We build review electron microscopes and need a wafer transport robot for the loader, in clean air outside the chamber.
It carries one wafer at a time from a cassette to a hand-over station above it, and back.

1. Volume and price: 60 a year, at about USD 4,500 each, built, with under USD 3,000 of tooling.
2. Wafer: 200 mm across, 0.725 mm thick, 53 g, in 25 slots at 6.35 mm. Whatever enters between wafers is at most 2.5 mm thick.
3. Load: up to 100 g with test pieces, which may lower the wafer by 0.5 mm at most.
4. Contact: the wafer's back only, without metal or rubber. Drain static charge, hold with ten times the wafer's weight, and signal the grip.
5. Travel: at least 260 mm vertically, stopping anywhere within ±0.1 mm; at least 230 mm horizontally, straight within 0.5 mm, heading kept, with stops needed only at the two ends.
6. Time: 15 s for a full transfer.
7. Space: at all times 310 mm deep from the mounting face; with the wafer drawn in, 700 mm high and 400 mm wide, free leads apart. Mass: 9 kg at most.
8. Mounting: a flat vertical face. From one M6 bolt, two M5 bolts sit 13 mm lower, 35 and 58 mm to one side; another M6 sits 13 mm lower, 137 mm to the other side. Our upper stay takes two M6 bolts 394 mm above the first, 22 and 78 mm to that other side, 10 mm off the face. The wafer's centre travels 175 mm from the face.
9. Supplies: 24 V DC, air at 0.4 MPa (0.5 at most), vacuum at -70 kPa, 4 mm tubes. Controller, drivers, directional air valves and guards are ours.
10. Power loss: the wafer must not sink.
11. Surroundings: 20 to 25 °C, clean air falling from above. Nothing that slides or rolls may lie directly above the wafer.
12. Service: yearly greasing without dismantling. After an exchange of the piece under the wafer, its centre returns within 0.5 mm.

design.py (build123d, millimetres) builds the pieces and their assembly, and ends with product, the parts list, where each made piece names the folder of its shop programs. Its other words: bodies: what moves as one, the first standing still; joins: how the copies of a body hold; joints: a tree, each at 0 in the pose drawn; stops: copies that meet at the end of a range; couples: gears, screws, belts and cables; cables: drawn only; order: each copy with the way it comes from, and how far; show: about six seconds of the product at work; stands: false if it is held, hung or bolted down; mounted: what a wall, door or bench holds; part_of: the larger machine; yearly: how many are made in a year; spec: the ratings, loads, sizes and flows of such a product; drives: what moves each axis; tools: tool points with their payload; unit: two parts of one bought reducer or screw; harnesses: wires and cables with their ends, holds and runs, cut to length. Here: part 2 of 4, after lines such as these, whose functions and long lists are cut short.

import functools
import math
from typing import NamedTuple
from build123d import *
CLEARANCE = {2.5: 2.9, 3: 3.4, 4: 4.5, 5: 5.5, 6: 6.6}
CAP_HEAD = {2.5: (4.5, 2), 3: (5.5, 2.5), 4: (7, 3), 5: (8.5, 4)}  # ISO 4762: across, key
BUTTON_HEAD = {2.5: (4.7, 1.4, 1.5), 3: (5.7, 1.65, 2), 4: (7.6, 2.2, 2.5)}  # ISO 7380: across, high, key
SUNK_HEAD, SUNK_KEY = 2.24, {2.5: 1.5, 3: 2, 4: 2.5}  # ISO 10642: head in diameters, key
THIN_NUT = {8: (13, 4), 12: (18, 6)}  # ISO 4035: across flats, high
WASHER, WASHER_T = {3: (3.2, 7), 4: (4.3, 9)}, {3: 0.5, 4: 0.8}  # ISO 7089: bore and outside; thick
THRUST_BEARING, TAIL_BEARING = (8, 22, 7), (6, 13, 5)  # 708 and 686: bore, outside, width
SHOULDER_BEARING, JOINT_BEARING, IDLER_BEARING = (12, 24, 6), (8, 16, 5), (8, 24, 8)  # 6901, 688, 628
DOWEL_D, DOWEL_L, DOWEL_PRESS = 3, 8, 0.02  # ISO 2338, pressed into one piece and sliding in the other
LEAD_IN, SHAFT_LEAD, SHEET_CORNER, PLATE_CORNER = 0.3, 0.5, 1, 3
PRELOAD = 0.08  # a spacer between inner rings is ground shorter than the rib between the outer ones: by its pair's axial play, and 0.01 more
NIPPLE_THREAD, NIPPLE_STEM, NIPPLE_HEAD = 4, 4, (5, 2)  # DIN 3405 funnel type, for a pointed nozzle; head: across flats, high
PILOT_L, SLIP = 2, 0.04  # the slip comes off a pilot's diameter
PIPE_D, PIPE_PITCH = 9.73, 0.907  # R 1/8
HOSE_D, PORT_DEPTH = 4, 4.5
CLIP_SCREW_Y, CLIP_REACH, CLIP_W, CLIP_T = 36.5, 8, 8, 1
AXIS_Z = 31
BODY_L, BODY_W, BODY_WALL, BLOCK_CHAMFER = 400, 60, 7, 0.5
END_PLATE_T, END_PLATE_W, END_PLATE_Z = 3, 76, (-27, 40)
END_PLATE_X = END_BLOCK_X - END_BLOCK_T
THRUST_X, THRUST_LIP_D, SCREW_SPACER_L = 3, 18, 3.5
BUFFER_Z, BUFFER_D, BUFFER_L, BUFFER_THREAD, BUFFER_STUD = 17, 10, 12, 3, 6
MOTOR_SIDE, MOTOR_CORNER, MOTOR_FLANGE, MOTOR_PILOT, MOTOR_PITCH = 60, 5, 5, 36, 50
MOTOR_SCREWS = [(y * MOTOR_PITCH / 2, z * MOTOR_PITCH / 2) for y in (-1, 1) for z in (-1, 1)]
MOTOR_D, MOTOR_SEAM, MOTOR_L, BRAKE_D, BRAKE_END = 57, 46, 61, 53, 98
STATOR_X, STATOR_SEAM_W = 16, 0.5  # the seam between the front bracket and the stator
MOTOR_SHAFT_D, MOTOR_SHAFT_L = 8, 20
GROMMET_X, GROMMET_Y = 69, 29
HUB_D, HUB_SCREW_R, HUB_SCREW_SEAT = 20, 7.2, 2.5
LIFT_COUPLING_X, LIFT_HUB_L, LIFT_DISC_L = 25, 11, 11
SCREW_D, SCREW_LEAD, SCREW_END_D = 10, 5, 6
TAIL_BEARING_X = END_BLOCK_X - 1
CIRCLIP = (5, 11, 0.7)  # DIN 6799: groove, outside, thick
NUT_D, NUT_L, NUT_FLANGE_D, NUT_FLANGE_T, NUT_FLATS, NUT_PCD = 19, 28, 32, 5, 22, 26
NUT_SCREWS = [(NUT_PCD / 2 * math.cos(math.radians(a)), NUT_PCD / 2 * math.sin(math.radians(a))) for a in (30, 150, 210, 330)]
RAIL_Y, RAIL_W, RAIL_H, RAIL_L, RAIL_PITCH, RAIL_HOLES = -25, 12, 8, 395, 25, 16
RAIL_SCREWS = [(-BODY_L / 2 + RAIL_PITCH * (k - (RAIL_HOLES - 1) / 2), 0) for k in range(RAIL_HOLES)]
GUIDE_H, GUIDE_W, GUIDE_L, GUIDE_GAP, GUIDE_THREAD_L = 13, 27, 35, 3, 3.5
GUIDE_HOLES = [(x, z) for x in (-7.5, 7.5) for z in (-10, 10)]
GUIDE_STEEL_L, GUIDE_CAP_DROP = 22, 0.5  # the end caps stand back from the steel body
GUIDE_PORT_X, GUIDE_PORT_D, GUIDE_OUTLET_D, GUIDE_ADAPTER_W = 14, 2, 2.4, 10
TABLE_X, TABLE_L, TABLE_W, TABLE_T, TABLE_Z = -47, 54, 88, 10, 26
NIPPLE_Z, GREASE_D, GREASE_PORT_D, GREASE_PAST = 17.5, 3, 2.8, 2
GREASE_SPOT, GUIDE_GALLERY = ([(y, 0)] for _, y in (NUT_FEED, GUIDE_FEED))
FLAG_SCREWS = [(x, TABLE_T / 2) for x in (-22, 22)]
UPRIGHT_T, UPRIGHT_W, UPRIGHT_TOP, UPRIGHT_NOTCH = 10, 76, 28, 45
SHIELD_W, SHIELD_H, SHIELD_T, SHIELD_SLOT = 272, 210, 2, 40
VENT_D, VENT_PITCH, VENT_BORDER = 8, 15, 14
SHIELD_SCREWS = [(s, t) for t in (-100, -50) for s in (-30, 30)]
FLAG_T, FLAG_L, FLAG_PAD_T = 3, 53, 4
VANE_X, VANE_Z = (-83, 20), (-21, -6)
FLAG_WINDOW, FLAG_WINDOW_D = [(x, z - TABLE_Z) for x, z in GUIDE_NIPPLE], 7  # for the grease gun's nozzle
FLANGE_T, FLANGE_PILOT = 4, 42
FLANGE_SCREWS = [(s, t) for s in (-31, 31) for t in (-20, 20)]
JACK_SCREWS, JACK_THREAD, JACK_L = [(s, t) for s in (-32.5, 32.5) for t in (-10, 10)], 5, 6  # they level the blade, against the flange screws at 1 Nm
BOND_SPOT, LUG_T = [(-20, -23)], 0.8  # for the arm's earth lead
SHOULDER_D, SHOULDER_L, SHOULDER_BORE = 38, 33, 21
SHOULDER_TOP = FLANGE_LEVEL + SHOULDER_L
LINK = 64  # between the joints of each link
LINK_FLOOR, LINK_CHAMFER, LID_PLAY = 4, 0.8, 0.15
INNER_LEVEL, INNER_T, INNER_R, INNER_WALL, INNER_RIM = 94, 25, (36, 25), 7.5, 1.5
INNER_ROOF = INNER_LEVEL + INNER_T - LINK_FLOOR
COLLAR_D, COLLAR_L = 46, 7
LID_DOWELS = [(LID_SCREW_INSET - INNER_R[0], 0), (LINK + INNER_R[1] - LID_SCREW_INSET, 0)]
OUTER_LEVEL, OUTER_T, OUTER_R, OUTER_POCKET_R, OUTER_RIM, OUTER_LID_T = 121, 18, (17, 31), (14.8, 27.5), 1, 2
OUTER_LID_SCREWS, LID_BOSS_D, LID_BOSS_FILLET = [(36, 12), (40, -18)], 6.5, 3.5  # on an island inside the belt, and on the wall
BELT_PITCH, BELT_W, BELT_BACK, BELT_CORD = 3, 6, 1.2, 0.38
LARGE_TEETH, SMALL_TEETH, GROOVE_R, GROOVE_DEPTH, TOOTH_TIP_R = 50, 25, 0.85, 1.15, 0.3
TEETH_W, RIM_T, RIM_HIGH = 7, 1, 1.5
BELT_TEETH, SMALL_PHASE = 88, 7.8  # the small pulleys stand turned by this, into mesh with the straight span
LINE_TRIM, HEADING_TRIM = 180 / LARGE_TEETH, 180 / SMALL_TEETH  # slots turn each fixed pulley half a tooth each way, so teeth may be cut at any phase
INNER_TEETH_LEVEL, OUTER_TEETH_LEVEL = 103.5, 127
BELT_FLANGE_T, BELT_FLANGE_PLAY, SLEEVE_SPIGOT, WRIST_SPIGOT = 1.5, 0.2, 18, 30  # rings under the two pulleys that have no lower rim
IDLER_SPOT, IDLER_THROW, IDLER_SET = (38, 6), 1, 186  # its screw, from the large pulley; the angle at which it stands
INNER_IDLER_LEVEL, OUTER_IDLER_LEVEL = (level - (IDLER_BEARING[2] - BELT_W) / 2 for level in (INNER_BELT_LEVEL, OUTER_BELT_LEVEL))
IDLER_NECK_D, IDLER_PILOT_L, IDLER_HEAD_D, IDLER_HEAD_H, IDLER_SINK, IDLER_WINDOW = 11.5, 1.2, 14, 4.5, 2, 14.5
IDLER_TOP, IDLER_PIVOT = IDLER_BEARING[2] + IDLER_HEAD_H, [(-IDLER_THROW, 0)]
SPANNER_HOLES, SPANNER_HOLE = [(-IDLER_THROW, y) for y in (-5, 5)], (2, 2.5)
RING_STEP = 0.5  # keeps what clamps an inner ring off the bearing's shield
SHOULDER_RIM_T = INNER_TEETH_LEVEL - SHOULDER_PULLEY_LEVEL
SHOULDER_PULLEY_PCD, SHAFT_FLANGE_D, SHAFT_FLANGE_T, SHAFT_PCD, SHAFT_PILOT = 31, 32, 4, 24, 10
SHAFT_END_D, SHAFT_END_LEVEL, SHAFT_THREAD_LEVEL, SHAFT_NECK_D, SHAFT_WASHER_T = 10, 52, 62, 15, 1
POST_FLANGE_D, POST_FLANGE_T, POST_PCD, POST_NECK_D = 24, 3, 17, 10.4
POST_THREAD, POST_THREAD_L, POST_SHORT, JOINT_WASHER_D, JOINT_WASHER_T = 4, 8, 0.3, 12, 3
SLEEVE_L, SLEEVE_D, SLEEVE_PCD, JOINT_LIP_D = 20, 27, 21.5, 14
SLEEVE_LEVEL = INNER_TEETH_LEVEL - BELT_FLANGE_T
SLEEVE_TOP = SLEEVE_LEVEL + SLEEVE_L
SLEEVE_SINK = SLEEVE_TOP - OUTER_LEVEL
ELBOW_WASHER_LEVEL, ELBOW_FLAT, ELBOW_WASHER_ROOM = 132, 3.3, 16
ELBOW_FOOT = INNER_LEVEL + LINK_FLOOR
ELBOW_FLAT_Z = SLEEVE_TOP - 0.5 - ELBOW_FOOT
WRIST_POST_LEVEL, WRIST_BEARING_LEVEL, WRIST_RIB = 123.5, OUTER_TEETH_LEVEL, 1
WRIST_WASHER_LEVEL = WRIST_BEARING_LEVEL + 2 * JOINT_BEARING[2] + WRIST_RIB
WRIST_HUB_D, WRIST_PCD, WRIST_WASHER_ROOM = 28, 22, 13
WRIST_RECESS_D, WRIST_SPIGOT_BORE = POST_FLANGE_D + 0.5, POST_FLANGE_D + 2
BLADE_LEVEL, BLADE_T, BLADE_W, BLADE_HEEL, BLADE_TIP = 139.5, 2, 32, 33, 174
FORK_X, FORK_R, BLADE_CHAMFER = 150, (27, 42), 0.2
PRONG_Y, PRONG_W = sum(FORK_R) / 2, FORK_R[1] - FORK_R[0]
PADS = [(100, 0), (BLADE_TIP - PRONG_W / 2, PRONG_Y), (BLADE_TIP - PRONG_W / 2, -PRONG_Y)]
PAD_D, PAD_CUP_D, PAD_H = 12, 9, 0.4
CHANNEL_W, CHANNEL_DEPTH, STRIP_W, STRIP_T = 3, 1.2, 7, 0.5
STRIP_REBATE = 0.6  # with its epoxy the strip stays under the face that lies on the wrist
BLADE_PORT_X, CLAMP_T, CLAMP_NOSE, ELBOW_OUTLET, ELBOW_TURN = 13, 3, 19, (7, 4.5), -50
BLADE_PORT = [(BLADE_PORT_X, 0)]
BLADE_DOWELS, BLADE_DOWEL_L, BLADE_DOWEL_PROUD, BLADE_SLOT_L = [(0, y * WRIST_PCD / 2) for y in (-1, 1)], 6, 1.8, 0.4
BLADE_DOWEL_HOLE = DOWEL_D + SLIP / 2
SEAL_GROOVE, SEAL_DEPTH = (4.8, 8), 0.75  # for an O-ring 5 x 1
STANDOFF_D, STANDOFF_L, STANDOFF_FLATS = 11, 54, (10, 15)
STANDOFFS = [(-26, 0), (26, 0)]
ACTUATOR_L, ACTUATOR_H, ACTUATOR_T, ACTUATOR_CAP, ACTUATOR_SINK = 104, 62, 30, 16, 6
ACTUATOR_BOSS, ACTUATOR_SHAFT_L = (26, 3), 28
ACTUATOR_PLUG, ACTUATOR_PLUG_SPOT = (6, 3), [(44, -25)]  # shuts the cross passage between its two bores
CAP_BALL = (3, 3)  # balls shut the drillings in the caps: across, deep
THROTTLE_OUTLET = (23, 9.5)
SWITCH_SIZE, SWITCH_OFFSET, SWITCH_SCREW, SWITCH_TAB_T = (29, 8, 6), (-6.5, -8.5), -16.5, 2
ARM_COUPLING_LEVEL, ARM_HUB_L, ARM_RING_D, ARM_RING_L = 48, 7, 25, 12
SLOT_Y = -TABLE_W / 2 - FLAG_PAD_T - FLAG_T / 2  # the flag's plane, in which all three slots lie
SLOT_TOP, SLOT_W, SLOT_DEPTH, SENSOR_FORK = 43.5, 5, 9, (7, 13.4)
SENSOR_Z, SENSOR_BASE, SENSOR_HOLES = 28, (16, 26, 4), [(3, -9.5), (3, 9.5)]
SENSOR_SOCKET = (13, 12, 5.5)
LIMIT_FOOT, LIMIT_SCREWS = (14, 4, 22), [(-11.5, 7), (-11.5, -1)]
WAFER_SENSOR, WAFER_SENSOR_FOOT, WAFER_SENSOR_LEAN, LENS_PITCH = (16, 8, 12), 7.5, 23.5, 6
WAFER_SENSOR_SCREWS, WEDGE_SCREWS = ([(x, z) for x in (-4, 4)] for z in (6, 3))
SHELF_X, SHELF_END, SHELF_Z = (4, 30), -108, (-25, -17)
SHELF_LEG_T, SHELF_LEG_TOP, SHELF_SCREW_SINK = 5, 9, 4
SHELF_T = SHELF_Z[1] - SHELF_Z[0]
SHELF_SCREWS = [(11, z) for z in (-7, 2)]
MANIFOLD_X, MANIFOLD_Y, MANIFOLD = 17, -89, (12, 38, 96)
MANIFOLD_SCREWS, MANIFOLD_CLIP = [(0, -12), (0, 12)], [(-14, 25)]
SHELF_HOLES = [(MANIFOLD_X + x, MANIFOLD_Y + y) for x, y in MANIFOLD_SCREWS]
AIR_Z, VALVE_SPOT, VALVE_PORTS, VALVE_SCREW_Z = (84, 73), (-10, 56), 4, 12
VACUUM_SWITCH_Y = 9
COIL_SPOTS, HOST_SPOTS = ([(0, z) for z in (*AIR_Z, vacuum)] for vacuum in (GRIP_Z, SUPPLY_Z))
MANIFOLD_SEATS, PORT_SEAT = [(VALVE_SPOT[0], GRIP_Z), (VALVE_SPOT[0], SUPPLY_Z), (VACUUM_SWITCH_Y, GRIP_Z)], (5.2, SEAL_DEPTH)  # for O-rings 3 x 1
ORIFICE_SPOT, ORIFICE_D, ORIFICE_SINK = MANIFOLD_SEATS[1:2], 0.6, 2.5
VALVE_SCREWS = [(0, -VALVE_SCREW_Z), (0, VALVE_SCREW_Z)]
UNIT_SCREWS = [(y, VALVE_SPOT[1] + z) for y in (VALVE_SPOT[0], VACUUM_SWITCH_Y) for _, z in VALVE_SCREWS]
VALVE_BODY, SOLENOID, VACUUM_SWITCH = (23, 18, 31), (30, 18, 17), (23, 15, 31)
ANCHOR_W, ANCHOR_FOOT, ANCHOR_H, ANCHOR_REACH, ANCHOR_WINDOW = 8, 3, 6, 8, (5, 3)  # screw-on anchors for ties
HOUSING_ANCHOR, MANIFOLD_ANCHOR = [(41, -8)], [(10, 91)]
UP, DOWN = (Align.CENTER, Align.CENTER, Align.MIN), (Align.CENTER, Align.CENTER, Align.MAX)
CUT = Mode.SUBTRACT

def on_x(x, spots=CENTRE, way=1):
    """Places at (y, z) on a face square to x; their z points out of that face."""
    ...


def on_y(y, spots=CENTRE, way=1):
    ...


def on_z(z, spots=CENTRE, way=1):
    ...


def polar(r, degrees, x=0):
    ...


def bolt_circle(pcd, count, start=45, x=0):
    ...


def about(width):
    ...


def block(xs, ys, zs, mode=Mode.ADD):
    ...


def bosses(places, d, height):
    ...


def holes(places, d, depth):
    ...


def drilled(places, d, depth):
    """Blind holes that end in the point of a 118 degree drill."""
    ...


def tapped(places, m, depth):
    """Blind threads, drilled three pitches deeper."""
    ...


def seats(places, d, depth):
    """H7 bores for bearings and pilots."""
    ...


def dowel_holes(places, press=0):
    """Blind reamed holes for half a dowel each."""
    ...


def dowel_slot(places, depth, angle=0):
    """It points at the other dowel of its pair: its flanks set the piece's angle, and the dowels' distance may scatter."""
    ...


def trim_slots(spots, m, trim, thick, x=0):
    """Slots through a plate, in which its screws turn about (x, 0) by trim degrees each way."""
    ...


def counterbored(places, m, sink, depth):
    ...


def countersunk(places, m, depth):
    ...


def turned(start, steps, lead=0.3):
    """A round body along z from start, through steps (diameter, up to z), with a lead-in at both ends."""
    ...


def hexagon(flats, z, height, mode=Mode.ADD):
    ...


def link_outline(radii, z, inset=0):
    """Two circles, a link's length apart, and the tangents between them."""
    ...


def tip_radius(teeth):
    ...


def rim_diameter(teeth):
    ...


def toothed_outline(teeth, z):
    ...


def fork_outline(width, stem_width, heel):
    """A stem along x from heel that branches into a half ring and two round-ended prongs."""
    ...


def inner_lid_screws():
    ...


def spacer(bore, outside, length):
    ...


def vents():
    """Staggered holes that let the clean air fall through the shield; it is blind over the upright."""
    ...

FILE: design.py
def make_shield():
    with BuildPart() as part:
        with BuildSketch():
            RectangleRounded(SHIELD_W, SHIELD_H, PLATE_CORNER)
            Circle(SHIELD_SLOT / 2, mode=CUT)
            Rectangle(SHIELD_SLOT, SHIELD_H, align=(Align.CENTER, Align.MAX), mode=CUT)
        extrude(amount=SHIELD_T)
        holes(on_z(SHIELD_T, SHIELD_SCREWS), CLEARANCE[3], SHIELD_T)
        holes(on_z(SHIELD_T, vents()), VENT_D, SHIELD_T)
    return part.part


def flag_plate(thick, *vane, window=None):
    """A plate on the table's side, with the corners of a vane under it."""
    rear, front = about(FLAG_L)
    with BuildPart() as part:
        with BuildSketch(Plane.XZ) as outline:
            Polygon(*vane, (front, 0), (front, TABLE_T), (rear, TABLE_T), align=None)
            fillet(outline.vertices(), SHEET_CORNER)
        extrude(amount=thick)
        holes(on_y(0, FLAG_SCREWS), CLEARANCE[3], thick)
        if window:
            holes(on_y(0, window), FLAG_WINDOW_D, thick)
    return part.part


def make_flag():
    """Its vane darkens a limit sensor 4 before each buffer, and the home sensor over the last 97 of the rise."""
    (tip, heel), (low, high) = VANE_X, VANE_Z
    return flag_plate(FLAG_T, (-FLAG_L / 2, high), (tip, high), (tip, low), (heel, low), (heel, high), window=FLAG_WINDOW)


def make_flag_pad():
    return flag_plate(FLAG_PAD_T, (-FLAG_L / 2, 0))


def make_standoff():
    flats, long = STANDOFF_FLATS
    with BuildPart() as part:
        turned(0, [(STANDOFF_D, STANDOFF_L)])
        for side in (1, -1):
            block(about(STANDOFF_D), (side * flats / 2, side * STANDOFF_D), ((STANDOFF_L - long) / 2, (STANDOFF_L + long) / 2), CUT)
        tapped(on_z(0, way=-1), 5, 8)
        tapped(on_z(STANDOFF_L), 4, 9)
    return part.part


# ================================================================ arm: made pieces
FAR_JOINT = [(LINK, 0)]
PULLEY_SCREWS, SHAFT_SCREWS, SLEEVE_SCREWS, BLADE_SCREWS = (bolt_circle(pcd, 4) for pcd in (SHOULDER_PULLEY_PCD, SHAFT_PCD, SLEEVE_PCD, WRIST_PCD))
POST_SCREWS, FAR_POST_SCREWS = bolt_circle(POST_PCD, 3, 0), bolt_circle(POST_PCD, 3, 180, LINK)
OUTER_IDLER_SPOT = (LINK - IDLER_SPOT[0], -IDLER_SPOT[1])


def make_shoulder_housing():
    """It turns on its pilot to aim the blade's line, and tilts on its jack screws to level the blade."""
    _, seat, wide = SHOULDER_BEARING
    with BuildPart() as part:
        with BuildSketch():
            RectangleRounded(UPRIGHT_W, 2 * UPRIGHT_TOP, PLATE_CORNER)
        extrude(amount=FLANGE_T)
        turned(0, [(FLANGE_PILOT - SLIP, FLANGE_T + PILOT_L), (SHOULDER_D - SLIP, SHOULDER_L)])
        holes(on_z(SHOULDER_L), SHOULDER_BORE, SHOULDER_L)
        seats(on_z(SHOULDER_L) + on_z(0, way=-1), seat, wide)
        tapped(on_z(SHOULDER_L, PULLEY_SCREWS), 3, 6)
        trim_slots(FLANGE_SCREWS, 4, LINE_TRIM, FLANGE_T)
        holes(on_z(FLANGE_T, JACK_SCREWS), JACK_THREAD, FLANGE_T)
        holes(on_z(FLANGE_T, BOND_SPOT), 3, FLANGE_T)
        countersunk(on_z(FLANGE_T, STANDOFFS), 4, FLANGE_T)
    return part.part


def make_shoulder_shaft():
    """Its origin is in the face that carries the inner link."""
    steps = [(SHAFT_END_D, SHAFT_THREAD_LEVEL), (SHOULDER_BEARING[0], SHOULDER_TOP), (SHAFT_NECK_D, INNER_ROOF - SHAFT_FLANGE_T),
             (SHAFT_FLANGE_D, INNER_ROOF), (SHAFT_PILOT - SLIP, INNER_ROOF + PILOT_L)]
    with BuildPart() as part:
        turned(SHAFT_END_LEVEL - INNER_ROOF, [(d, level - INNER_ROOF) for d, level in steps], SHAFT_LEAD)
        chamfer(part.edges().filter_by(GeomType.CIRCLE).filter_by(lambda e: math.isclose(2 * e.radius, SHOULDER_BEARING[0])).sort_by(Axis.Z)[0], 0.7)
        holes(on_z(0, SHAFT_SCREWS), 3, SHAFT_FLANGE_T)
    return part.part


def make_shoulder_spacer():
    return spacer(SHOULDER_BEARING[0], SHAFT_NECK_D, SHOULDER_L - 2 * SHOULDER_BEARING[2] - PRELOAD)


def make_shoulder_washer():
    return spacer(SHOULDER_BEARING[0], SHAFT_NECK_D, SHAFT_WASHER_T)


def make_shoulder_pulley():
    """The large pulley of the first belt; it stands still on the housing while the inner link swings round it."""
    top = SHOULDER_RIM_T + TEETH_W
    with BuildPart() as part:
        Cylinder(rim_diameter(LARGE_TEETH) / 2, SHOULDER_RIM_T, align=UP)
        extrude(toothed_outline(LARGE_TEETH, SHOULDER_RIM_T), TEETH_W)
        holes(on_z(top), SHOULDER_BORE, top)
        seats(on_z(0, way=-1), SHOULDER_D, PILOT_L)
        countersunk(on_z(top, PULLEY_SCREWS), 3, top)
    return part.part


def make_inner_link():
    with BuildPart() as part:
        extrude(link_outline(INNER_R, 0), INNER_T)
        chamfer(part.edges().group_by(Axis.Z)[-1], LINK_CHAMFER)
        extrude(link_outline(INNER_R, 0, INNER_RIM), LINK_FLOOR, mode=CUT)
        extrude(link_outline(INNER_R, 0, INNER_WALL), INNER_T - LINK_FLOOR, mode=CUT)
        tapped(on_z(LINK_FLOOR, inner_lid_screws(), -1), 3, 7)
        dowel_holes(on_z(LINK_FLOOR, LID_DOWELS, -1), DOWEL_PRESS)
        seats(on_z(INNER_T - LINK_FLOOR, way=-1), SHAFT_PILOT, PILOT_L + 0.5)
        countersunk(on_z(INNER_T, SHAFT_SCREWS), 3, LINK_FLOOR)
        holes(on_z(INNER_T, FAR_JOINT), SLEEVE_D + 1, LINK_FLOOR)
        holes(on_z(INNER_T, [IDLER_SPOT]), IDLER_WINDOW, LINK_FLOOR)
    return part.part


def make_inner_lid():
    """It carries the elbow post: two dowels locate it by a hole and a slot, and its edge has play in the rebate. The post turns in its slots to set the blade's heading."""
    with BuildPart() as part:
        extrude(link_outline(INNER_R, 0, INNER_RIM + LID_PLAY), LINK_FLOOR)
        bosses(on_z(0, way=-1), COLLAR_D, COLLAR_L)  # a gap seal round the shoulder housing
        holes(on_z(LINK_FLOOR), SHOULDER_D + 1, LINK_FLOOR + COLLAR_L)
        holes(on_z(LINK_FLOOR, FAR_JOINT), JOINT_BEARING[0], LINK_FLOOR)
        holes(on_z(LINK_FLOOR, inner_lid_screws()), CLEARANCE[3], LINK_FLOOR)
        holes(on_z(LINK_FLOOR, LID_DOWELS[1:]), DOWEL_D, LINK_FLOOR)
        dowel_slot(on_z(LINK_FLOOR, LID_DOWELS[:1]), LINK_FLOOR)
        holes(on_z(LINK_FLOOR, [IDLER_SPOT]), 3, LINK_FLOOR)
        trim_slots(FAR_POST_SCREWS, 3, HEADING_TRIM, LINK_FLOOR, LINK)
    return part.part


def joint_post(bearing, washer, screw, pulley=None):
    """A pilot, a flange and a journal with a tapped end; the heights are those at which the first bearing, a pulley and the washer begin."""
    journal, top = JOINT_BEARING[0], washer - POST_SHORT
    stem = [(journal, pulley), (journal - SLIP, top)] if pulley else [(journal, top)]
    turned(-PILOT_L, [(journal - SLIP, 0), (POST_FLANGE_D, POST_FLANGE_T), (POST_NECK_D, bearing), *stem], SHAFT_LEAD)
    holes(on_z(POST_FLANGE_T, POST_SCREWS), screw, POST_FLANGE_T)
    tapped(on_z(top), POST_THREAD, POST_THREAD_L)


def make_joint_washer():
    with BuildPart() as part:
        turned(0, [(POST_NECK_D, RING_STEP), (JOINT_WASHER_D, JOINT_WASHER_T)], 0)
        countersunk(on_z(JOINT_WASHER_T), POST_THREAD, JOINT_WASHER_T)
    return part.part


def make_elbow_post():
    with BuildPart() as part:
        joint_post(SLEEVE_LEVEL - ELBOW_FOOT, ELBOW_WASHER_LEVEL - ELBOW_FOOT, 3, SLEEVE_TOP - ELBOW_FOOT)
        block((ELBOW_FLAT - SLIP / 2, POST_NECK_D), about(POST_NECK_D), (ELBOW_FLAT_Z, ELBOW_WASHER_LEVEL - ELBOW_FOOT), CUT)
    return part.part


def make_elbow_sleeve():
    """The small pulley of the first belt; its neck is the belt's upper rim, and carries the outer link."""
    _, seat, wide = JOINT_BEARING
    with BuildPart() as part:
        Cylinder(SLEEVE_SPIGOT / 2, BELT_FLANGE_T, align=UP)
        extrude(toothed_outline(SMALL_TEETH, BELT_FLANGE_T), TEETH_W)
        turned(BELT_FLANGE_T + TEETH_W, [(SLEEVE_D - SLIP, SLEEVE_L)])
        holes(on_z(SLEEVE_L), JOINT_LIP_D, SLEEVE_L)
        seats(on_z(SLEEVE_L) + on_z(0, way=-1), seat, wide)
        tapped(on_z(SLEEVE_L, SLEEVE_SCREWS), 2.5, 6)
    return part.part


def belt_flange(teeth, spigot):
    """Bonded under a pulley's teeth once they are cut: the shafts stand upright, and the belt runs on it."""
    with BuildPart() as part:
        Cylinder(rim_diameter(teeth) / 2, BELT_FLANGE_T, align=UP)
        holes(on_z(BELT_FLANGE_T), spigot + BELT_FLANGE_PLAY, BELT_FLANGE_T)
    return part.part


def make_sleeve_flange():
    return belt_flange(SMALL_TEETH, SLEEVE_SPIGOT)


def make_wrist_flange():
    return belt_flange(LARGE_TEETH, WRIST_SPIGOT)


def make_elbow_spacer():
    return spacer(JOINT_BEARING[0], POST_NECK_D, SLEEVE_L - 2 * JOINT_BEARING[2] - PRELOAD)


def make_elbow_pulley():
    """The small pulley of the second belt; a flat in its bore holds it to the elbow post."""
    teeth, mouth = OUTER_TEETH_LEVEL - SLEEVE_TOP, JOINT_BEARING[0] / 2 + LEAD_IN
    with BuildPart() as part:
        turned(0, [(POST_NECK_D, teeth - RIM_T), (rim_diameter(SMALL_TEETH), teeth)], 0)
        extrude(toothed_outline(SMALL_TEETH, teeth), TEETH_W)
        with BuildSketch():
            Circle(JOINT_BEARING[0] / 2)
            with Locations((ELBOW_FLAT, 0)):
                Rectangle(POST_NECK_D, POST_NECK_D, align=(Align.MIN, Align.CENTER), mode=CUT)
        extrude(amount=teeth + TEETH_W, mode=CUT)
        Cone(mouth, 0, mouth, align=UP, mode=CUT)  # leads in over the flat too
        holes(on_z(teeth + TEETH_W), ELBOW_WASHER_ROOM, SLEEVE_TOP + teeth + TEETH_W - ELBOW_WASHER_LEVEL)
    return part.part


def make_outer_link():
    ledge, (x, y) = OUTER_T - OUTER_LID_T, OUTER_LID_SCREWS[1]
    pocket = link_outline(OUTER_POCKET_R, 0)
    with BuildPart() as part:
        extrude(link_outline(OUTER_R, 0), OUTER_T)
        chamfer(part.edges().group_by(Axis.Z)[0], LINK_CHAMFER)
        with BuildSketch(Plane.XY.offset(LINK_FLOOR)) as room:  # two bosses stay, for the lid's screws
            add(pocket)
            with Locations(*OUTER_LID_SCREWS):
                Circle(LID_BOSS_D / 2, mode=CUT)
            with Locations((x, y)):
                Rectangle(LID_BOSS_D, OUTER_R[1], align=(Align.CENTER, Align.MAX), mode=CUT)
            fillet(room.vertices().sort_by_distance((x, y - LID_BOSS_D, 0))[:2], LID_BOSS_FILLET)
        extrude(amount=OUTER_T, mode=CUT)
        extrude(link_outline(OUTER_R, ledge, OUTER_RIM), OUTER_LID_T, mode=CUT)
        tapped(on_z(ledge, OUTER_LID_SCREWS), 2.5, 7)
        seats(on_z(0, way=-1), SLEEVE_D, SLEEVE_SINK)
        holes(on_z(LINK_FLOOR), JOINT_LIP_D, LINK_FLOOR)
        countersunk(on_z(LINK_FLOOR, SLEEVE_SCREWS), 2.5, LINK_FLOOR)
        holes(on_z(LINK_FLOOR, FAR_JOINT), WRIST_RECESS_D, OUTER_LEVEL + LINK_FLOOR - WRIST_POST_LEVEL)
        holes(on_z(LINK_FLOOR, FAR_JOINT), JOINT_BEARING[0], LINK_FLOOR)
        countersunk(on_z(0, FAR_POST_SCREWS, -1), 2.5, LINK_FLOOR)
        holes(on_z(LINK_FLOOR, [OUTER_IDLER_SPOT]), 3, LINK_FLOOR)
    return part.part


def make_outer_lid():
    with BuildPart() as part:
        extrude(link_outline(OUTER_R, 0, OUTER_RIM + LID_PLAY), OUTER_LID_T)
        holes(on_z(OUTER_LID_T, FAR_JOINT), WRIST_HUB_D + 1, OUTER_LID_T)
        holes(on_z(OUTER_LID_T, [OUTER_IDLER_SPOT]), IDLER_WINDOW, OUTER_LID_T)
        countersunk(on_z(OUTER_LID_T, OUTER_LID_SCREWS), 2.5, OUTER_LID_T)
    return part.part


def make_wrist_post():
    with BuildPart() as part:
        joint_post(WRIST_BEARING_LEVEL - WRIST_POST_LEVEL, WRIST_WASHER_LEVEL - WRIST_POST_LEVEL, 2.5)
    return part.part


def make_wrist_spacer():
    return spacer(JOINT_BEARING[0], POST_NECK_D, WRIST_RIB - PRELOAD)


def make_wrist_pulley():
    """The large pulley of the second belt; its hub carries the blade."""
    top, (_, seat, wide) = BLADE_LEVEL - WRIST_BEARING_LEVEL, JOINT_BEARING
    with BuildPart() as part:
        extrude(toothed_outline(LARGE_TEETH, 0), TEETH_W)
        turned(TEETH_W, [(rim_diameter(LARGE_TEETH), TEETH_W + RIM_T), (WRIST_HUB_D, top)], 0)
        bosses(on_z(0, way=-1), WRIST_SPIGOT, BELT_FLANGE_T)
        holes(on_z(0), WRIST_SPIGOT_BORE, BELT_FLANGE_T)
        holes(on_z(top), JOINT_LIP_D, top)
        seats(on_z(0, way=-1), seat, wide)
        seats(on_z(top), seat, top - wide - WRIST_RIB)
        tapped(on_z(top, BLADE_SCREWS), 3, 6)
        dowel_holes(on_z(top, BLADE_DOWELS), DOWEL_PRESS)
    return part.part


def make_long_idler_spacer():
    return spacer(IDLER_BEARING[0], IDLER_NECK_D, INNER_IDLER_LEVEL - INNER_LEVEL - LINK_FLOOR)


def make_short_idler_spacer():
    return spacer(IDLER_BEARING[0], IDLER_NECK_D, OUTER_IDLER_LEVEL - OUTER_LEVEL - LINK_FLOOR)


def make_idler_eccentric():
    """With the link shut, a pin spanner turns and holds it from above while its screw clamps it, the inner ring and the spacer to the floor."""
    bore, _, wide = IDLER_BEARING
    with BuildPart() as part:
        turned(-IDLER_PILOT_L, [(bore, wide), (IDLER_NECK_D, wide + RING_STEP)], 0)
        chamfer(part.edges().sort_by(Axis.Z)[0], LEAD_IN)
        bosses(on_z(wide + RING_STEP, IDLER_PIVOT), IDLER_HEAD_D, IDLER_HEAD_H - RING_STEP)
        counterbored(on_z(IDLER_TOP, IDLER_PIVOT), 3, IDLER_SINK, IDLER_TOP + IDLER_PILOT_L)
        drilled(on_z(IDLER_TOP, SPANNER_HOLES), *SPANNER_HOLE)
    return part.part


def make_blade(dowel_hole=BLADE_DOWEL_HOLE):
    """A fork that holds the wafer's back on three vacuum pads."""
    with BuildPart() as part:
        extrude(fork_outline(PRONG_W, BLADE_W, -BLADE_HEEL), BLADE_T)
        chamfer(part.edges().filter_by(Plane.XY), BLADE_CHAMFER)
        bosses(on_z(BLADE_T, PADS), PAD_D, PAD_H)
        holes(on_z(BLADE_T + PAD_H, PADS), PAD_CUP_D, PAD_H)
        # the vacuum channel and the rebate for its strip
        extrude(fork_outline(STRIP_W, STRIP_W, BLADE_PORT_X - STRIP_W / 2), STRIP_REBATE, mode=CUT)
        extrude(fork_outline(CHANNEL_W, CHANNEL_W, BLADE_PORT_X - CHANNEL_W / 2), CHANNEL_DEPTH, mode=CUT)
        holes(on_z(BLADE_T, PADS + BLADE_PORT), 2, BLADE_T)
        holes(on_z(BLADE_T), WRIST_WASHER_ROOM, BLADE_T)
        holes(on_z(BLADE_T, BLADE_SCREWS), CLEARANCE[3], BLADE_T)
        with BuildSketch():  # a hole and a slot for the wrist's dowels
            with Locations(BLADE_DOWELS[0]):
                Circle(dowel_hole / 2)
            with Locations(BLADE_DOWELS[1]):
                SlotCenterToCenter(BLADE_SLOT_L, dowel_hole, rotation=90)
        extrude(amount=BLADE_T, mode=CUT)
    return part.part


def make_channel_strip():
    width = STRIP_W - 2 * LID_PLAY
    with BuildPart() as part:
        extrude(fork_outline(width, width, BLADE_PORT_X - width / 2), STRIP_T)
    return part.part


def make_blade_clamp():
    """Clamps the blade to the wrist, and leads the vacuum into it through an O-ring."""
    with BuildPart() as part:
        block((-BLADE_HEEL, CLAMP_NOSE), about(BLADE_W), (0, CLAMP_T))
        fillet(part.edges().filter_by(Axis.Z), PLATE_CORNER)
        countersunk(on_z(CLAMP_T, BLADE_SCREWS), 3, CLAMP_T)
        holes(on_z(CLAMP_T, BLADE_PORT), 3, CLAMP_T)
        with BuildSketch():
            with Locations(*BLADE_PORT):
                Circle(SEAL_GROOVE[1] / 2)
                Circle(SEAL_GROOVE[0] / 2, mode=CUT)
        extrude(amount=SEAL_DEPTH, mode=CUT)
    return part.part


# ================================================================ services: made pieces
def make_valve_bracket():
    """Bears the hand that pushes a tube into the manifold."""
    wall = -BODY_W / 2
    with BuildPart() as part:
        block(SHELF_X, (SHELF_END, wall), SHELF_Z)
        block(SHELF_X, (wall - SHELF_LEG_T, wall), (SHELF_Z[0], SHELF_LEG_TOP))
        holes(on_y(wall, SHELF_SCREWS), CLEARANCE[4], SHELF_LEG_T)
        counterbored(on_z(SHELF_Z[0], SHELF_HOLES, -1), 4, SHELF_SCREW_SINK, SHELF_T)
    return part.part


COIL_PORTS, HOST_PORTS = on_y(-MANIFOLD[1] / 2, COIL_SPOTS, -1), on_y(MANIFOLD[1] / 2, HOST_SPOTS)


def make_manifold():
    """Two air lines pass straight through; the vacuum goes by way of the orifice, the valve and the vacuum switch."""
    thick, wide, _ = MANIFOLD
    with BuildPart() as part:
        Box(*MANIFOLD, align=UP)
        tapped(COIL_PORTS + HOST_PORTS, 5, PORT_DEPTH)  # M5 air ports
        holes(COIL_PORTS[:2], 3, wide)
        drilled(COIL_PORTS[2:], 3, wide / 2 + VACUUM_SWITCH_Y + 2)
        drilled(HOST_PORTS[2:], 3, wide / 2 - VALVE_SPOT[0] + 2)
        drilled(on_x(thick / 2, MANIFOLD_SEATS[::2]), 2, thick / 2)
        drilled(on_x(thick / 2, ORIFICE_SPOT), 2, ORIFICE_SINK)
        holes(on_x(thick / 2, ORIFICE_SPOT), ORIFICE_D, thick / 2)
        holes(on_x(thick / 2, MANIFOLD_SEATS), *PORT_SEAT)
        holes(on_x(thick / 2, UNIT_SCREWS + MANIFOLD_ANCHOR + MANIFOLD_CLIP), 3, thick)
        tapped(on_z(0, MANIFOLD_SCREWS, -1), 4, 9)
    return part.part


# ================================================================ bought units
def make_motor_case():
    with BuildPart() as part:
        with BuildSketch(Plane.YZ):
            RectangleRounded(MOTOR_SIDE, MOTOR_SIDE, MOTOR_CORNER)
        extrude(amount=MOTOR_FLANGE)
        bosses(on_x(0), BRAKE_D, BRAKE_END)
        fillet(part.edges().group_by(Axis.X)[-1], 2)
        bosses(on_x(0), MOTOR_D - 1.5, MOTOR_L)
        bosses(on_x(0), MOTOR_D, STATOR_X - STATOR_SEAM_W)
        bosses(on_x(STATOR_X), MOTOR_D, MOTOR_SEAM - 1 - STATOR_X)
        bosses(on_x(MOTOR_SEAM + 1), MOTOR_D, MOTOR_L - MOTOR_SEAM - 2)
        bosses(on_x(0, way=-1), MOTOR_PILOT - SLIP, 1.5)
        holes(on_x(MOTOR_FLANGE, MOTOR_SCREWS), CLEARANCE[4], MOTOR_FLANGE)
        holes(on_x(-1.5, way=-1), MOTOR_SHAFT_D + 0.1, MOTOR_SEAM + 1.6)
        block((GROMMET_X - 6, GROMMET_X + 6), (GROMMET_Y - 5, GROMMET_Y), about(10), CUT)
    return part.part


def make_motor_grommet():
    with BuildPart() as part:
        block(about(12), (-5, 0), about(10))
        fillet(part.edges().group_by(Axis.Y)[-1], 1)
    return part.part


def make_motor_shaft():
    with BuildPart() as part:
        turned(-MOTOR_SHAFT_L, [(MOTOR_SHAFT_D, MOTOR_SEAM)])
    return part.part


def make_clamp_hub(bore, length):
    with BuildPart() as part:
        turned(0, [(HUB_D, length)])
        holes(on_z(length), bore, length)
        block((0, HUB_D), about(1), (0, length), CUT)
        screw = [(HUB_SCREW_R, length / 2)]
        counterbored(on_y(HUB_D / 2, screw), 2.5, HUB_D / 2 - HUB_SCREW_SEAT, HUB_D / 2)
        holes(on_y(0, screw), 2.5, HUB_D / 2)
    return part.part


def make_lift_coupling_disc():
    return spacer(MOTOR_SHAFT_D + 1, HUB_D, LIFT_DISC_L)


ARM_PINS = [Rot(0, 0, a) * on_x(ARM_RING_D / 2)[0] for a in range(0, 360, 90)]

def make_arm_coupling_ring():
    with BuildPart() as part:
        turned(-ARM_RING_L / 2, [(ARM_RING_D, ARM_RING_L / 2)], 1)
        holes(on_z(ARM_RING_L / 2), SHAFT_END_D + 2, ARM_RING_L)
        holes(ARM_PINS, 3, 5)
    return part.part


def make_arm_coupling_pin():
    with BuildPart() as part:
        turned(-5, [(3, 0)])
    return part.part


def make_ball_screw():
    clip = TAIL_BEARING_X - TAIL_BEARING[2]
    with BuildPart() as part:
        turned(END_PLATE_X + 1, [(TAIL_BEARING[0], clip - CIRCLIP[2] - 0.05), (CIRCLIP[0], clip), (TAIL_BEARING[0], TAIL_BEARING_X),
                                 (SCREW_D, THRUST_X), (THRUST_BEARING[0], LIFT_COUPLING_X - 0.5), (SCREW_END_D, LIFT_COUPLING_X + LIFT_HUB_L)])
    return part.part


def make_ball_nut():
    with BuildPart() as part:
        with BuildSketch():
            Circle(NUT_FLANGE_D / 2)
            Rectangle(NUT_FLANGE_D, NUT_FLATS, mode=Mode.INTERSECT)
        extrude(amount=NUT_FLANGE_T)
        bosses(on_z(0, way=-1), NUT_D - SLIP, NUT_L)
        holes(on_z(NUT_FLANGE_T), SCREW_D + 0.1, NUT_FLANGE_T + NUT_L)
        holes(on_z(NUT_FLANGE_T, NUT_SCREWS), CLEARANCE[3], NUT_FLANGE_T)
        holes(on_z(0, GREASE_SPOT, -1), GREASE_D, NUT_FLANGE_T - 1)  # the grease port
        holes(on_x(NUT_PCD / 2, [(0, NUT_FLANGE_T / 2)]), 2, NUT_PCD / 2)
    return part.part


def make_grease_nipple():
    flats, high = NIPPLE_HEAD
    with BuildPart() as part:
        turned(-NIPPLE_STEM, [(NIPPLE_THREAD, high)])
        hexagon(flats, 0, high)
        with Locations((0, 0, high)):
            Cone(0.7, 1.9, 1, align=DOWN, mode=CUT)  # the funnel, down to the ball of its check valve
        holes(on_z(-NIPPLE_STEM, way=-1), 2, NIPPLE_STEM)
    return part.part


def make_guide_rail():
    with BuildPart() as part:
        with BuildSketch(Plane.YZ.offset(-BODY_L / 2)):
            Rectangle(RAIL_H, RAIL_W, align=(Align.MIN, Align.CENTER))
            with Locations(*((RAIL_H - 2.5, z) for z in about(RAIL_W))):
                Circle(1.2, mode=CUT)
        extrude(amount=RAIL_L / 2, both=True)
        holes(on_y(0, RAIL_SCREWS, -1), 4, 6)
    return part.part


def make_guide_block():
    with BuildPart() as part:
        block(about(GUIDE_L), (GUIDE_GAP, GUIDE_H - GUIDE_CAP_DROP), about(GUIDE_W - 2 * GUIDE_CAP_DROP))  # end caps with wipers
        block(about(GUIDE_STEEL_L), (GUIDE_GAP, GUIDE_H), about(GUIDE_W))
        block((GUIDE_STEEL_L / 2, GUIDE_L / 2), (GUIDE_H - GUIDE_CAP_DROP, GUIDE_H), about(GUIDE_ADAPTER_W))  # the lubrication adapter
        block(about(GUIDE_L), (0, RAIL_H + 0.05), about(RAIL_W + 0.1), CUT)
        bosses(on_x(-GUIDE_L / 2, [(RAIL_H - 2.5, z) for z in about(RAIL_W)]), 2.3, GUIDE_L)  # the rows of balls
        holes(on_y(GUIDE_H, GUIDE_HOLES), 3, GUIDE_THREAD_L)
        holes(on_y(GUIDE_H, [(GUIDE_PORT_X, 0)]), GUIDE_PORT_D, GUIDE_H - RAIL_H)  # the grease port and its O-ring's gland
        holes(on_y(GUIDE_H, [(GUIDE_PORT_X, 0)]), *PORT_SEAT)
    return part.part


def make_buffer():
    with BuildPart() as part:
        turned(-BUFFER_STUD, [(BUFFER_THREAD, 0), (BUFFER_D, BUFFER_L)])
    return part.part


# these threads are nuts that slide in the case's rails, so that each switch can be set
ACTUATOR_THREADS = [p for side in (1, -1) for p in on_y(side * ACTUATOR_H / 2, [(x, -ACTUATOR_T / 2) for x in (SWITCH_SCREW, -SWITCH_SCREW)], side)]


def actuator_section(xs):
    """The case and its caps have the same section, with rails for the position switches."""
    with BuildPart() as part:
        block(xs, about(ACTUATOR_H), (-ACTUATOR_T, 0))
        chamfer(part.edges().filter_by(Axis.X), 1)
        for y in about(ACTUATOR_H):
            for z in about(9):
                block(xs, (y - 2, y + 2), (z - ACTUATOR_T / 2 - 1.2, z - ACTUATOR_T / 2 + 1.2), CUT)
    return part.part


def make_actuator_case():
    with BuildPart() as part:
        add(actuator_section(about(ACTUATOR_L)))
        counterbored(on_z(-ACTUATOR_T, STANDOFFS, -1), 5, ACTUATOR_SINK, ACTUATOR_T)
        holes(on_z(0), SHAFT_END_D + 0.1, ACTUATOR_T - 3.9)
        holes(ACTUATOR_THREADS, 3, 5)
        holes(on_y(ACTUATOR_H / 2, ACTUATOR_PLUG_SPOT), *ACTUATOR_PLUG)
    return part.part


def make_actuator_plug():
    with BuildPart() as part:
        turned(-ACTUATOR_PLUG[1], [(ACTUATOR_PLUG[0], -0.3)], 1)
    return part.part


def make_actuator_cap(ports, balls):
    with BuildPart() as part:
        add(actuator_section((-ACTUATOR_CAP, 0)))
        holes(balls, *CAP_BALL)
        holes(on_x(-ACTUATOR_CAP, ACTUATOR_CAP_SCREWS, -1), 7.5, 4)
        if ports:
            holes(on_x(-ACTUATOR_CAP, ports, -1), PIPE_D, 8)
    return part.part


ACTUATOR_CAP_SCREWS = [(y, z) for y in (25.5, -2) for z in (-4.5, 4.5 - ACTUATOR_T)]
CAP_BALL_SEATS = [on_z(0, [(-5, 8)]), on_y(ACTUATOR_H / 2, [(-5, -4)]) + on_z(-ACTUATOR_T, [(-11, -10)], -1)]


def make_actuator_ball():
    with BuildPart() as part:
        Sphere(CAP_BALL[0] / 2, align=DOWN)
    return part.part


def make_actuator_bolt():
    with BuildPart() as part:
        turned(-4, [(7, 0)])
        hexagon(3, -2, 2, CUT)
    return part.part


def make_actuator_boss():
    return spacer(SHAFT_END_D, *ACTUATOR_BOSS)


def make_actuator_shaft():
    with BuildPart() as part:
        turned(4 - ACTUATOR_T, [(SHAFT_END_D, ACTUATOR_SHAFT_L)], 0.5)
    return part.part


def make_throttle_stem():
    with BuildPart() as part:
        turned(-6, [(PIPE_D, 16), (13, 18)])
        hexagon(12, 0, 3)
        with Locations((0, 0, 18)):
            Cone(6.2, 4.5, 3, align=UP)
        hexagon(7, 21, 2)
        holes(on_z(23), 3, 9)
        holes(on_z(16), 5, 3)  # the needle is captive
        holes(on_z(-6, way=-1), 3, 6 + THROTTLE_OUTLET[1] + 1.5)
        holes(on_x(PIPE_D / 2, [(0, THROTTLE_OUTLET[1])]), 2, PIPE_D / 2)
    return part.part


def make_throttle_body():
    reach, high = THROTTLE_OUTLET
    with BuildPart() as part:
        turned(3, [(15, 16)], 0.8)
        bosses(on_x(0, [(0, high)]), 10, reach - 3)
        bosses(on_x(0, [(0, high)]), 7, reach)
        bosses(on_x(reach - 1.5, [(0, high)]), 9.5, 1.5)
        holes(on_z(16), PIPE_D, 16)
        holes(on_x(reach, [(0, high)]), 2.5, reach)
    return part.part


def make_throttle_knob():
    with BuildPart() as part:
        turned(13, [(5, 16), (3, 23), (8, 28)], 0.5)
        block(about(8), about(1), (27, 28), CUT)
    return part.part


def make_arm_switch():
    with BuildPart() as part:
        with Locations(SWITCH_OFFSET):
            Box(*SWITCH_SIZE, align=UP)
        chamfer(part.edges().group_by(Axis.Z)[-1], 0.8)
        block((SWITCH_SCREW - 4, SWITCH_SCREW + 4), (SWITCH_OFFSET[1], 4), (0, SWITCH_TAB_T))
        holes(on_z(SWITCH_TAB_T, [(SWITCH_SCREW, 0)]), CLEARANCE[3], SWITCH_TAB_T)
    return part.part


def make_slot_sensor():
    (long, wide, thick), (fork, span), high = SENSOR_BASE, SENSOR_FORK, SLOT_TOP - SENSOR_Z
    with BuildPart() as part:
        with BuildSketch():
            RectangleRounded(long, wide, 2)
        extrude(amount=thick)
        block((-long / 2, fork - long / 2), about(span), (0, high))
        block((0, long / 2 + SENSOR_SOCKET[0]), about(SENSOR_SOCKET[1]), (0, SENSOR_SOCKET[2]))
        block(about(long), about(SLOT_W), (high - SLOT_DEPTH, high), CUT)
        holes(on_z(thick, SENSOR_HOLES), CLEARANCE[3], thick)
    return part.part


def make_limit_sensor():
    (long, thick, high), (fork, span) = LIMIT_FOOT, SENSOR_FORK
    top, slot = SLOT_TOP - AXIS_Z, SLOT_Y + END_PLATE_W / 2
    with BuildPart() as part:
        block((-1 - fork, -1), (slot - span / 2, 0), (top - high, top))
        block((-1 - long, -1), (-thick, 0), (top - high, top))
        block((-1 - fork, -1), (slot - SLOT_W / 2, slot + SLOT_W / 2), (top - SLOT_DEPTH, top), CUT)
        holes(on_y(0, LIMIT_SCREWS), CLEARANCE[3], thick)
    return part.part


def make_wafer_sensor():
    _, thick, high = WAFER_SENSOR
    with BuildPart() as part:
        Box(*WAFER_SENSOR, align=(Align.CENTER, Align.MIN, Align.MIN))
        chamfer(part.edges().filter_by(Axis.Y), 1)
        holes(on_z(high, [(x, thick / 2) for x in about(LENS_PITCH)]), 4, 0.5)  # lenses
        holes(on_y(thick, WAFER_SENSOR_SCREWS), CLEARANCE[3], thick)
    return part.part


def flanged_unit(size, ports):
    with BuildPart() as part:
        Box(*size, align=(Align.MIN, Align.CENTER, Align.CENTER))
        chamfer(part.edges().filter_by(Axis.X), 1)
        holes(on_x(size[0], VALVE_SCREWS), CLEARANCE[3], size[0])
        holes(on_x(0, [(0, z) for z in ports], -1), 2, 8)
    return part.part


def make_valve_body():
    return flanged_unit(VALVE_BODY, about(2 * VALVE_PORTS))


def make_vacuum_switch():
    return flanged_unit(VACUUM_SWITCH, [VALVE_PORTS])


def make_valve_solenoid():
    with BuildPart() as part:
        Box(*SOLENOID, align=(Align.MIN, Align.CENTER, Align.CENTER))
        fillet(part.edges().filter_by(Axis.X), 2)
    return part.part


FITTING_L, HOST_FITTING_L = 7, 14


def make_hose_fitting():
    with BuildPart() as part:
        turned(-3.5, [(5, 0), (5.5, FITTING_L)])
        hexagon(7, 0, 3)
        holes(on_z(FITTING_L), 2, FITTING_L + 3.5)
    return part.part


def make_host_fitting():
    with BuildPart() as part:
        turned(-3.5, [(5, 0), (7.8, HOST_FITTING_L - 2.5), (6, HOST_FITTING_L - 1), (8, HOST_FITTING_L)])
        hexagon(8, 0, 4)
        holes(on_z(HOST_FITTING_L), 2.5, HOST_FITTING_L + 3.5)
        holes(on_z(HOST_FITTING_L), HOSE_D, 11)
    return part.part


def make_blade_elbow():
    reach, high = ELBOW_OUTLET
    with BuildPart() as part:
        turned(-2.5, [(3, 0), (6, 7.5)])
        hexagon(5, 7.5, 1.5)
        bosses(on_x(0, [(0, high)], -1), 4.4, reach)
        holes(on_z(-2.5, way=-1), 1.5, 3.5 + high)
        holes(on_x(-reach, [(0, high)], -1), 1.4, reach)
    return part.part


def belt_line(out):
    """A line round the large pulley at the origin, the small one and the idler, so far out from the pulleys' tips."""
    wheels = [(Vector(0, 0), tip_radius(LARGE_TEETH)), (Vector(LINK, 0), tip_radius(SMALL_TEETH)),
              (Vector(IDLER_SPOT) + polar(IDLER_THROW, IDLER_SET), -IDLER_BEARING[1] / 2 - BELT_BACK)]
    normals = []
    for (a, ra), (b, rb) in zip(wheels, wheels[1:] + wheels[:1]):
        normals.append((b - a).normalized().rotate(Axis.Z, -math.degrees(math.acos((ra - rb) / (b - a).length))))
    crowns = [Vector(-1, 0), Vector(1, 0), (normals[1] + normals[2]).normalized()]
    with BuildLine() as line:
        for k, (centre, r) in enumerate(wheels):
            following, next_r = wheels[(k + 1) % 3]
            ThreePointArc(*(centre + way * (r + out) for way in (normals[k - 1], crowns[k], normals[k])))
            Line(centre + normals[k] * (r + out), following + normals[k] * (next_r + out))
    return line.wire()


@functools.cache
def make_belt():
    cord, roots = belt_line(BELT_CORD), belt_line(GROOVE_R - GROOVE_DEPTH)
    first = cord.param_at_point((-tip_radius(LARGE_TEETH) - BELT_CORD, 0, 0))
    teeth = [roots.closest_points(cord @ ((first + k / BELT_TEETH) % 1))[0] for k in range(BELT_TEETH)]
    with BuildPart() as part:
        with BuildSketch():
            make_face(belt_line(BELT_BACK).edges())
            make_face(belt_line(0).edges(), mode=CUT)
            with Locations(*teeth):
                Circle(GROOVE_R)
        extrude(amount=BELT_W)
    return part.part


def make_clip(bore):
    """A P-clip: its screw at the origin, its loop toward +y."""
    with BuildPart() as part:
        with BuildSketch(Plane.YZ):
            with Locations((-4, 0)):
                Rectangle(CLIP_REACH + 4, 2 * CLIP_T, align=(Align.MIN, Align.MIN))
            with Locations((CLIP_REACH, bore / 2 + CLIP_T)):
                Circle(bore / 2 + CLIP_T)
                Circle(bore / 2, mode=CUT)
        extrude(amount=CLIP_W / 2, both=True)
        holes(on_z(2 * CLIP_T), CLEARANCE[3], 2 * CLIP_T)
    return part.part


def make_tie_anchor():
    """Its screw is at the origin; the leads lie along x on its bridge."""
    with BuildPart() as part:
        with BuildSketch():
            with Locations((ANCHOR_REACH / 2, 0)):
                RectangleRounded(ANCHOR_REACH + ANCHOR_W, ANCHOR_W, SHEET_CORNER)
        extrude(amount=ANCHOR_H)
        block(about(ANCHOR_W), about(ANCHOR_W), (ANCHOR_FOOT, ANCHOR_H), CUT)
        with Locations((ANCHOR_REACH, 0, ANCHOR_H / 2)):
            Box(ANCHOR_WINDOW[0], ANCHOR_W, ANCHOR_WINDOW[1], mode=CUT)
        holes(on_z(ANCHOR_FOOT), CLEARANCE[3], ANCHOR_FOOT)
    return part.part


def make_plug(size, rows, columns):
    """A latching wire-to-wire housing: the cable enters at the origin, the contacts look along +x."""
    long, wide, high = size
    with BuildPart() as part:
        block((0, long), about(wide), about(high))
        chamfer(part.edges().filter_by(Axis.X), 0.8)
        block((long / 4, long - 1), about(4), (high / 2, high / 2 + 1.5))
        block((long / 4, long / 4 + 2), about(wide + 2), about(high - 3))
        with Locations(*on_x(long)):
            with GridLocations((wide - 2) / columns, (high - 2) / rows, columns, rows):
                Box(2.4, 2.4, long / 2, align=DOWN, mode=CUT)
    return part.part


# ================================================================ standard parts
@functools.cache
def make_cap_screw(m, length):
    head, key = CAP_HEAD[m]
    with BuildPart() as part:
        turned(-length, [(m, 0), (head, m)], m / 10)
        hexagon(key, 0.45 * m, m, CUT)
    return part.part


@functools.cache
def make_button_screw(m, length):
    head, high, key = BUTTON_HEAD[m]
    with BuildPart() as part:
        with BuildSketch(Plane.XZ):
            with BuildLine():
                Polyline((0.65 * key, high), (0, high), (0, -length), (0.4 * m, -length), (m / 2, m / 10 - length), (m / 2, 0), (head / 2, 0), (head / 2, 0.15 * high))
                RadiusArc((head / 2, 0.15 * high), (0.65 * key, high), -0.6 * head)
            make_face()
        revolve(axis=Axis.Z)
        hexagon(key, 0.35 * high, high, CUT)
    return part.part


@functools.cache
def make_sunk_screw(m, length):
    with BuildPart() as part:
        turned(-length, [(m, -m / 10)], m / 10)
        Cone(m / 2, SUNK_HEAD * m / 2, (SUNK_HEAD - 1) * m / 2, align=DOWN)
        hexagon(SUNK_KEY[m], -0.44 * m, m, CUT)
    return part.part


@functools.cache
def make_thin_nut(m):
    flats, high = THIN_NUT[m]
    with BuildPart() as part:
        turned(0, [(1.16 * flats, high)], 0.08 * flats + 0.05)
        hexagon(flats, 0, high, Mode.INTERSECT)
        holes(on_z(high), m, high)
    return part.part


@functools.cache
def make_set_screw(m, length):
    with BuildPart() as part:
        turned(-length, [(m, 0)], 0.12 * m)
        hexagon(m / 2, -0.4 * length, length, CUT)
    return part.part


@functools.cache
def make_washer(m):
    (bore, outside), thick = WASHER[m], WASHER_T[m]
    with BuildPart() as part:
        Cylinder(outside / 2, thick, align=UP)
        holes(on_z(thick), bore, thick)
    return part.part


def race(bearing):
    return bearing[0] + 0.32 * (bearing[1] - bearing[0])


@functools.cache
def make_inner_ring(bearing):
    with BuildPart() as part:
        Cylinder(race(bearing) / 2, bearing[2], align=UP)
        holes(on_z(bearing[2]), bearing[0], bearing[2])
    return part.part


@functools.cache
def make_outer_ring(bearing):
    bore, outside, wide = bearing
    with BuildPart() as part:
        Cylinder(outside / 2, wide, align=UP)
        holes(on_z(wide), race(bearing) + 0.1, wide)
        holes(on_z(wide) + on_z(0, way=-1), outside - 0.28 * (outside - bore), 0.3)  # the shields
    return part.part


def make_circlip():
    groove, outside, thick = CIRCLIP
    with BuildPart() as part:
        with BuildSketch():
            Circle(outside / 2)
            Circle(groove / 2, mode=CUT)
            Rectangle(outside, 0.82 * groove, align=(Align.MIN, Align.CENTER), mode=CUT)
        extrude(amount=thick)
    return part.part


@functools.cache
def make_dowel(length):
    with BuildPart() as part:
        turned(0, [(DOWEL_D, length)])
    return part.part


@functools.cache
def make_o_ring(bore, cord):
    with BuildPart() as part:
        Torus((bore + cord) / 2, cord / 2)
    return part.part
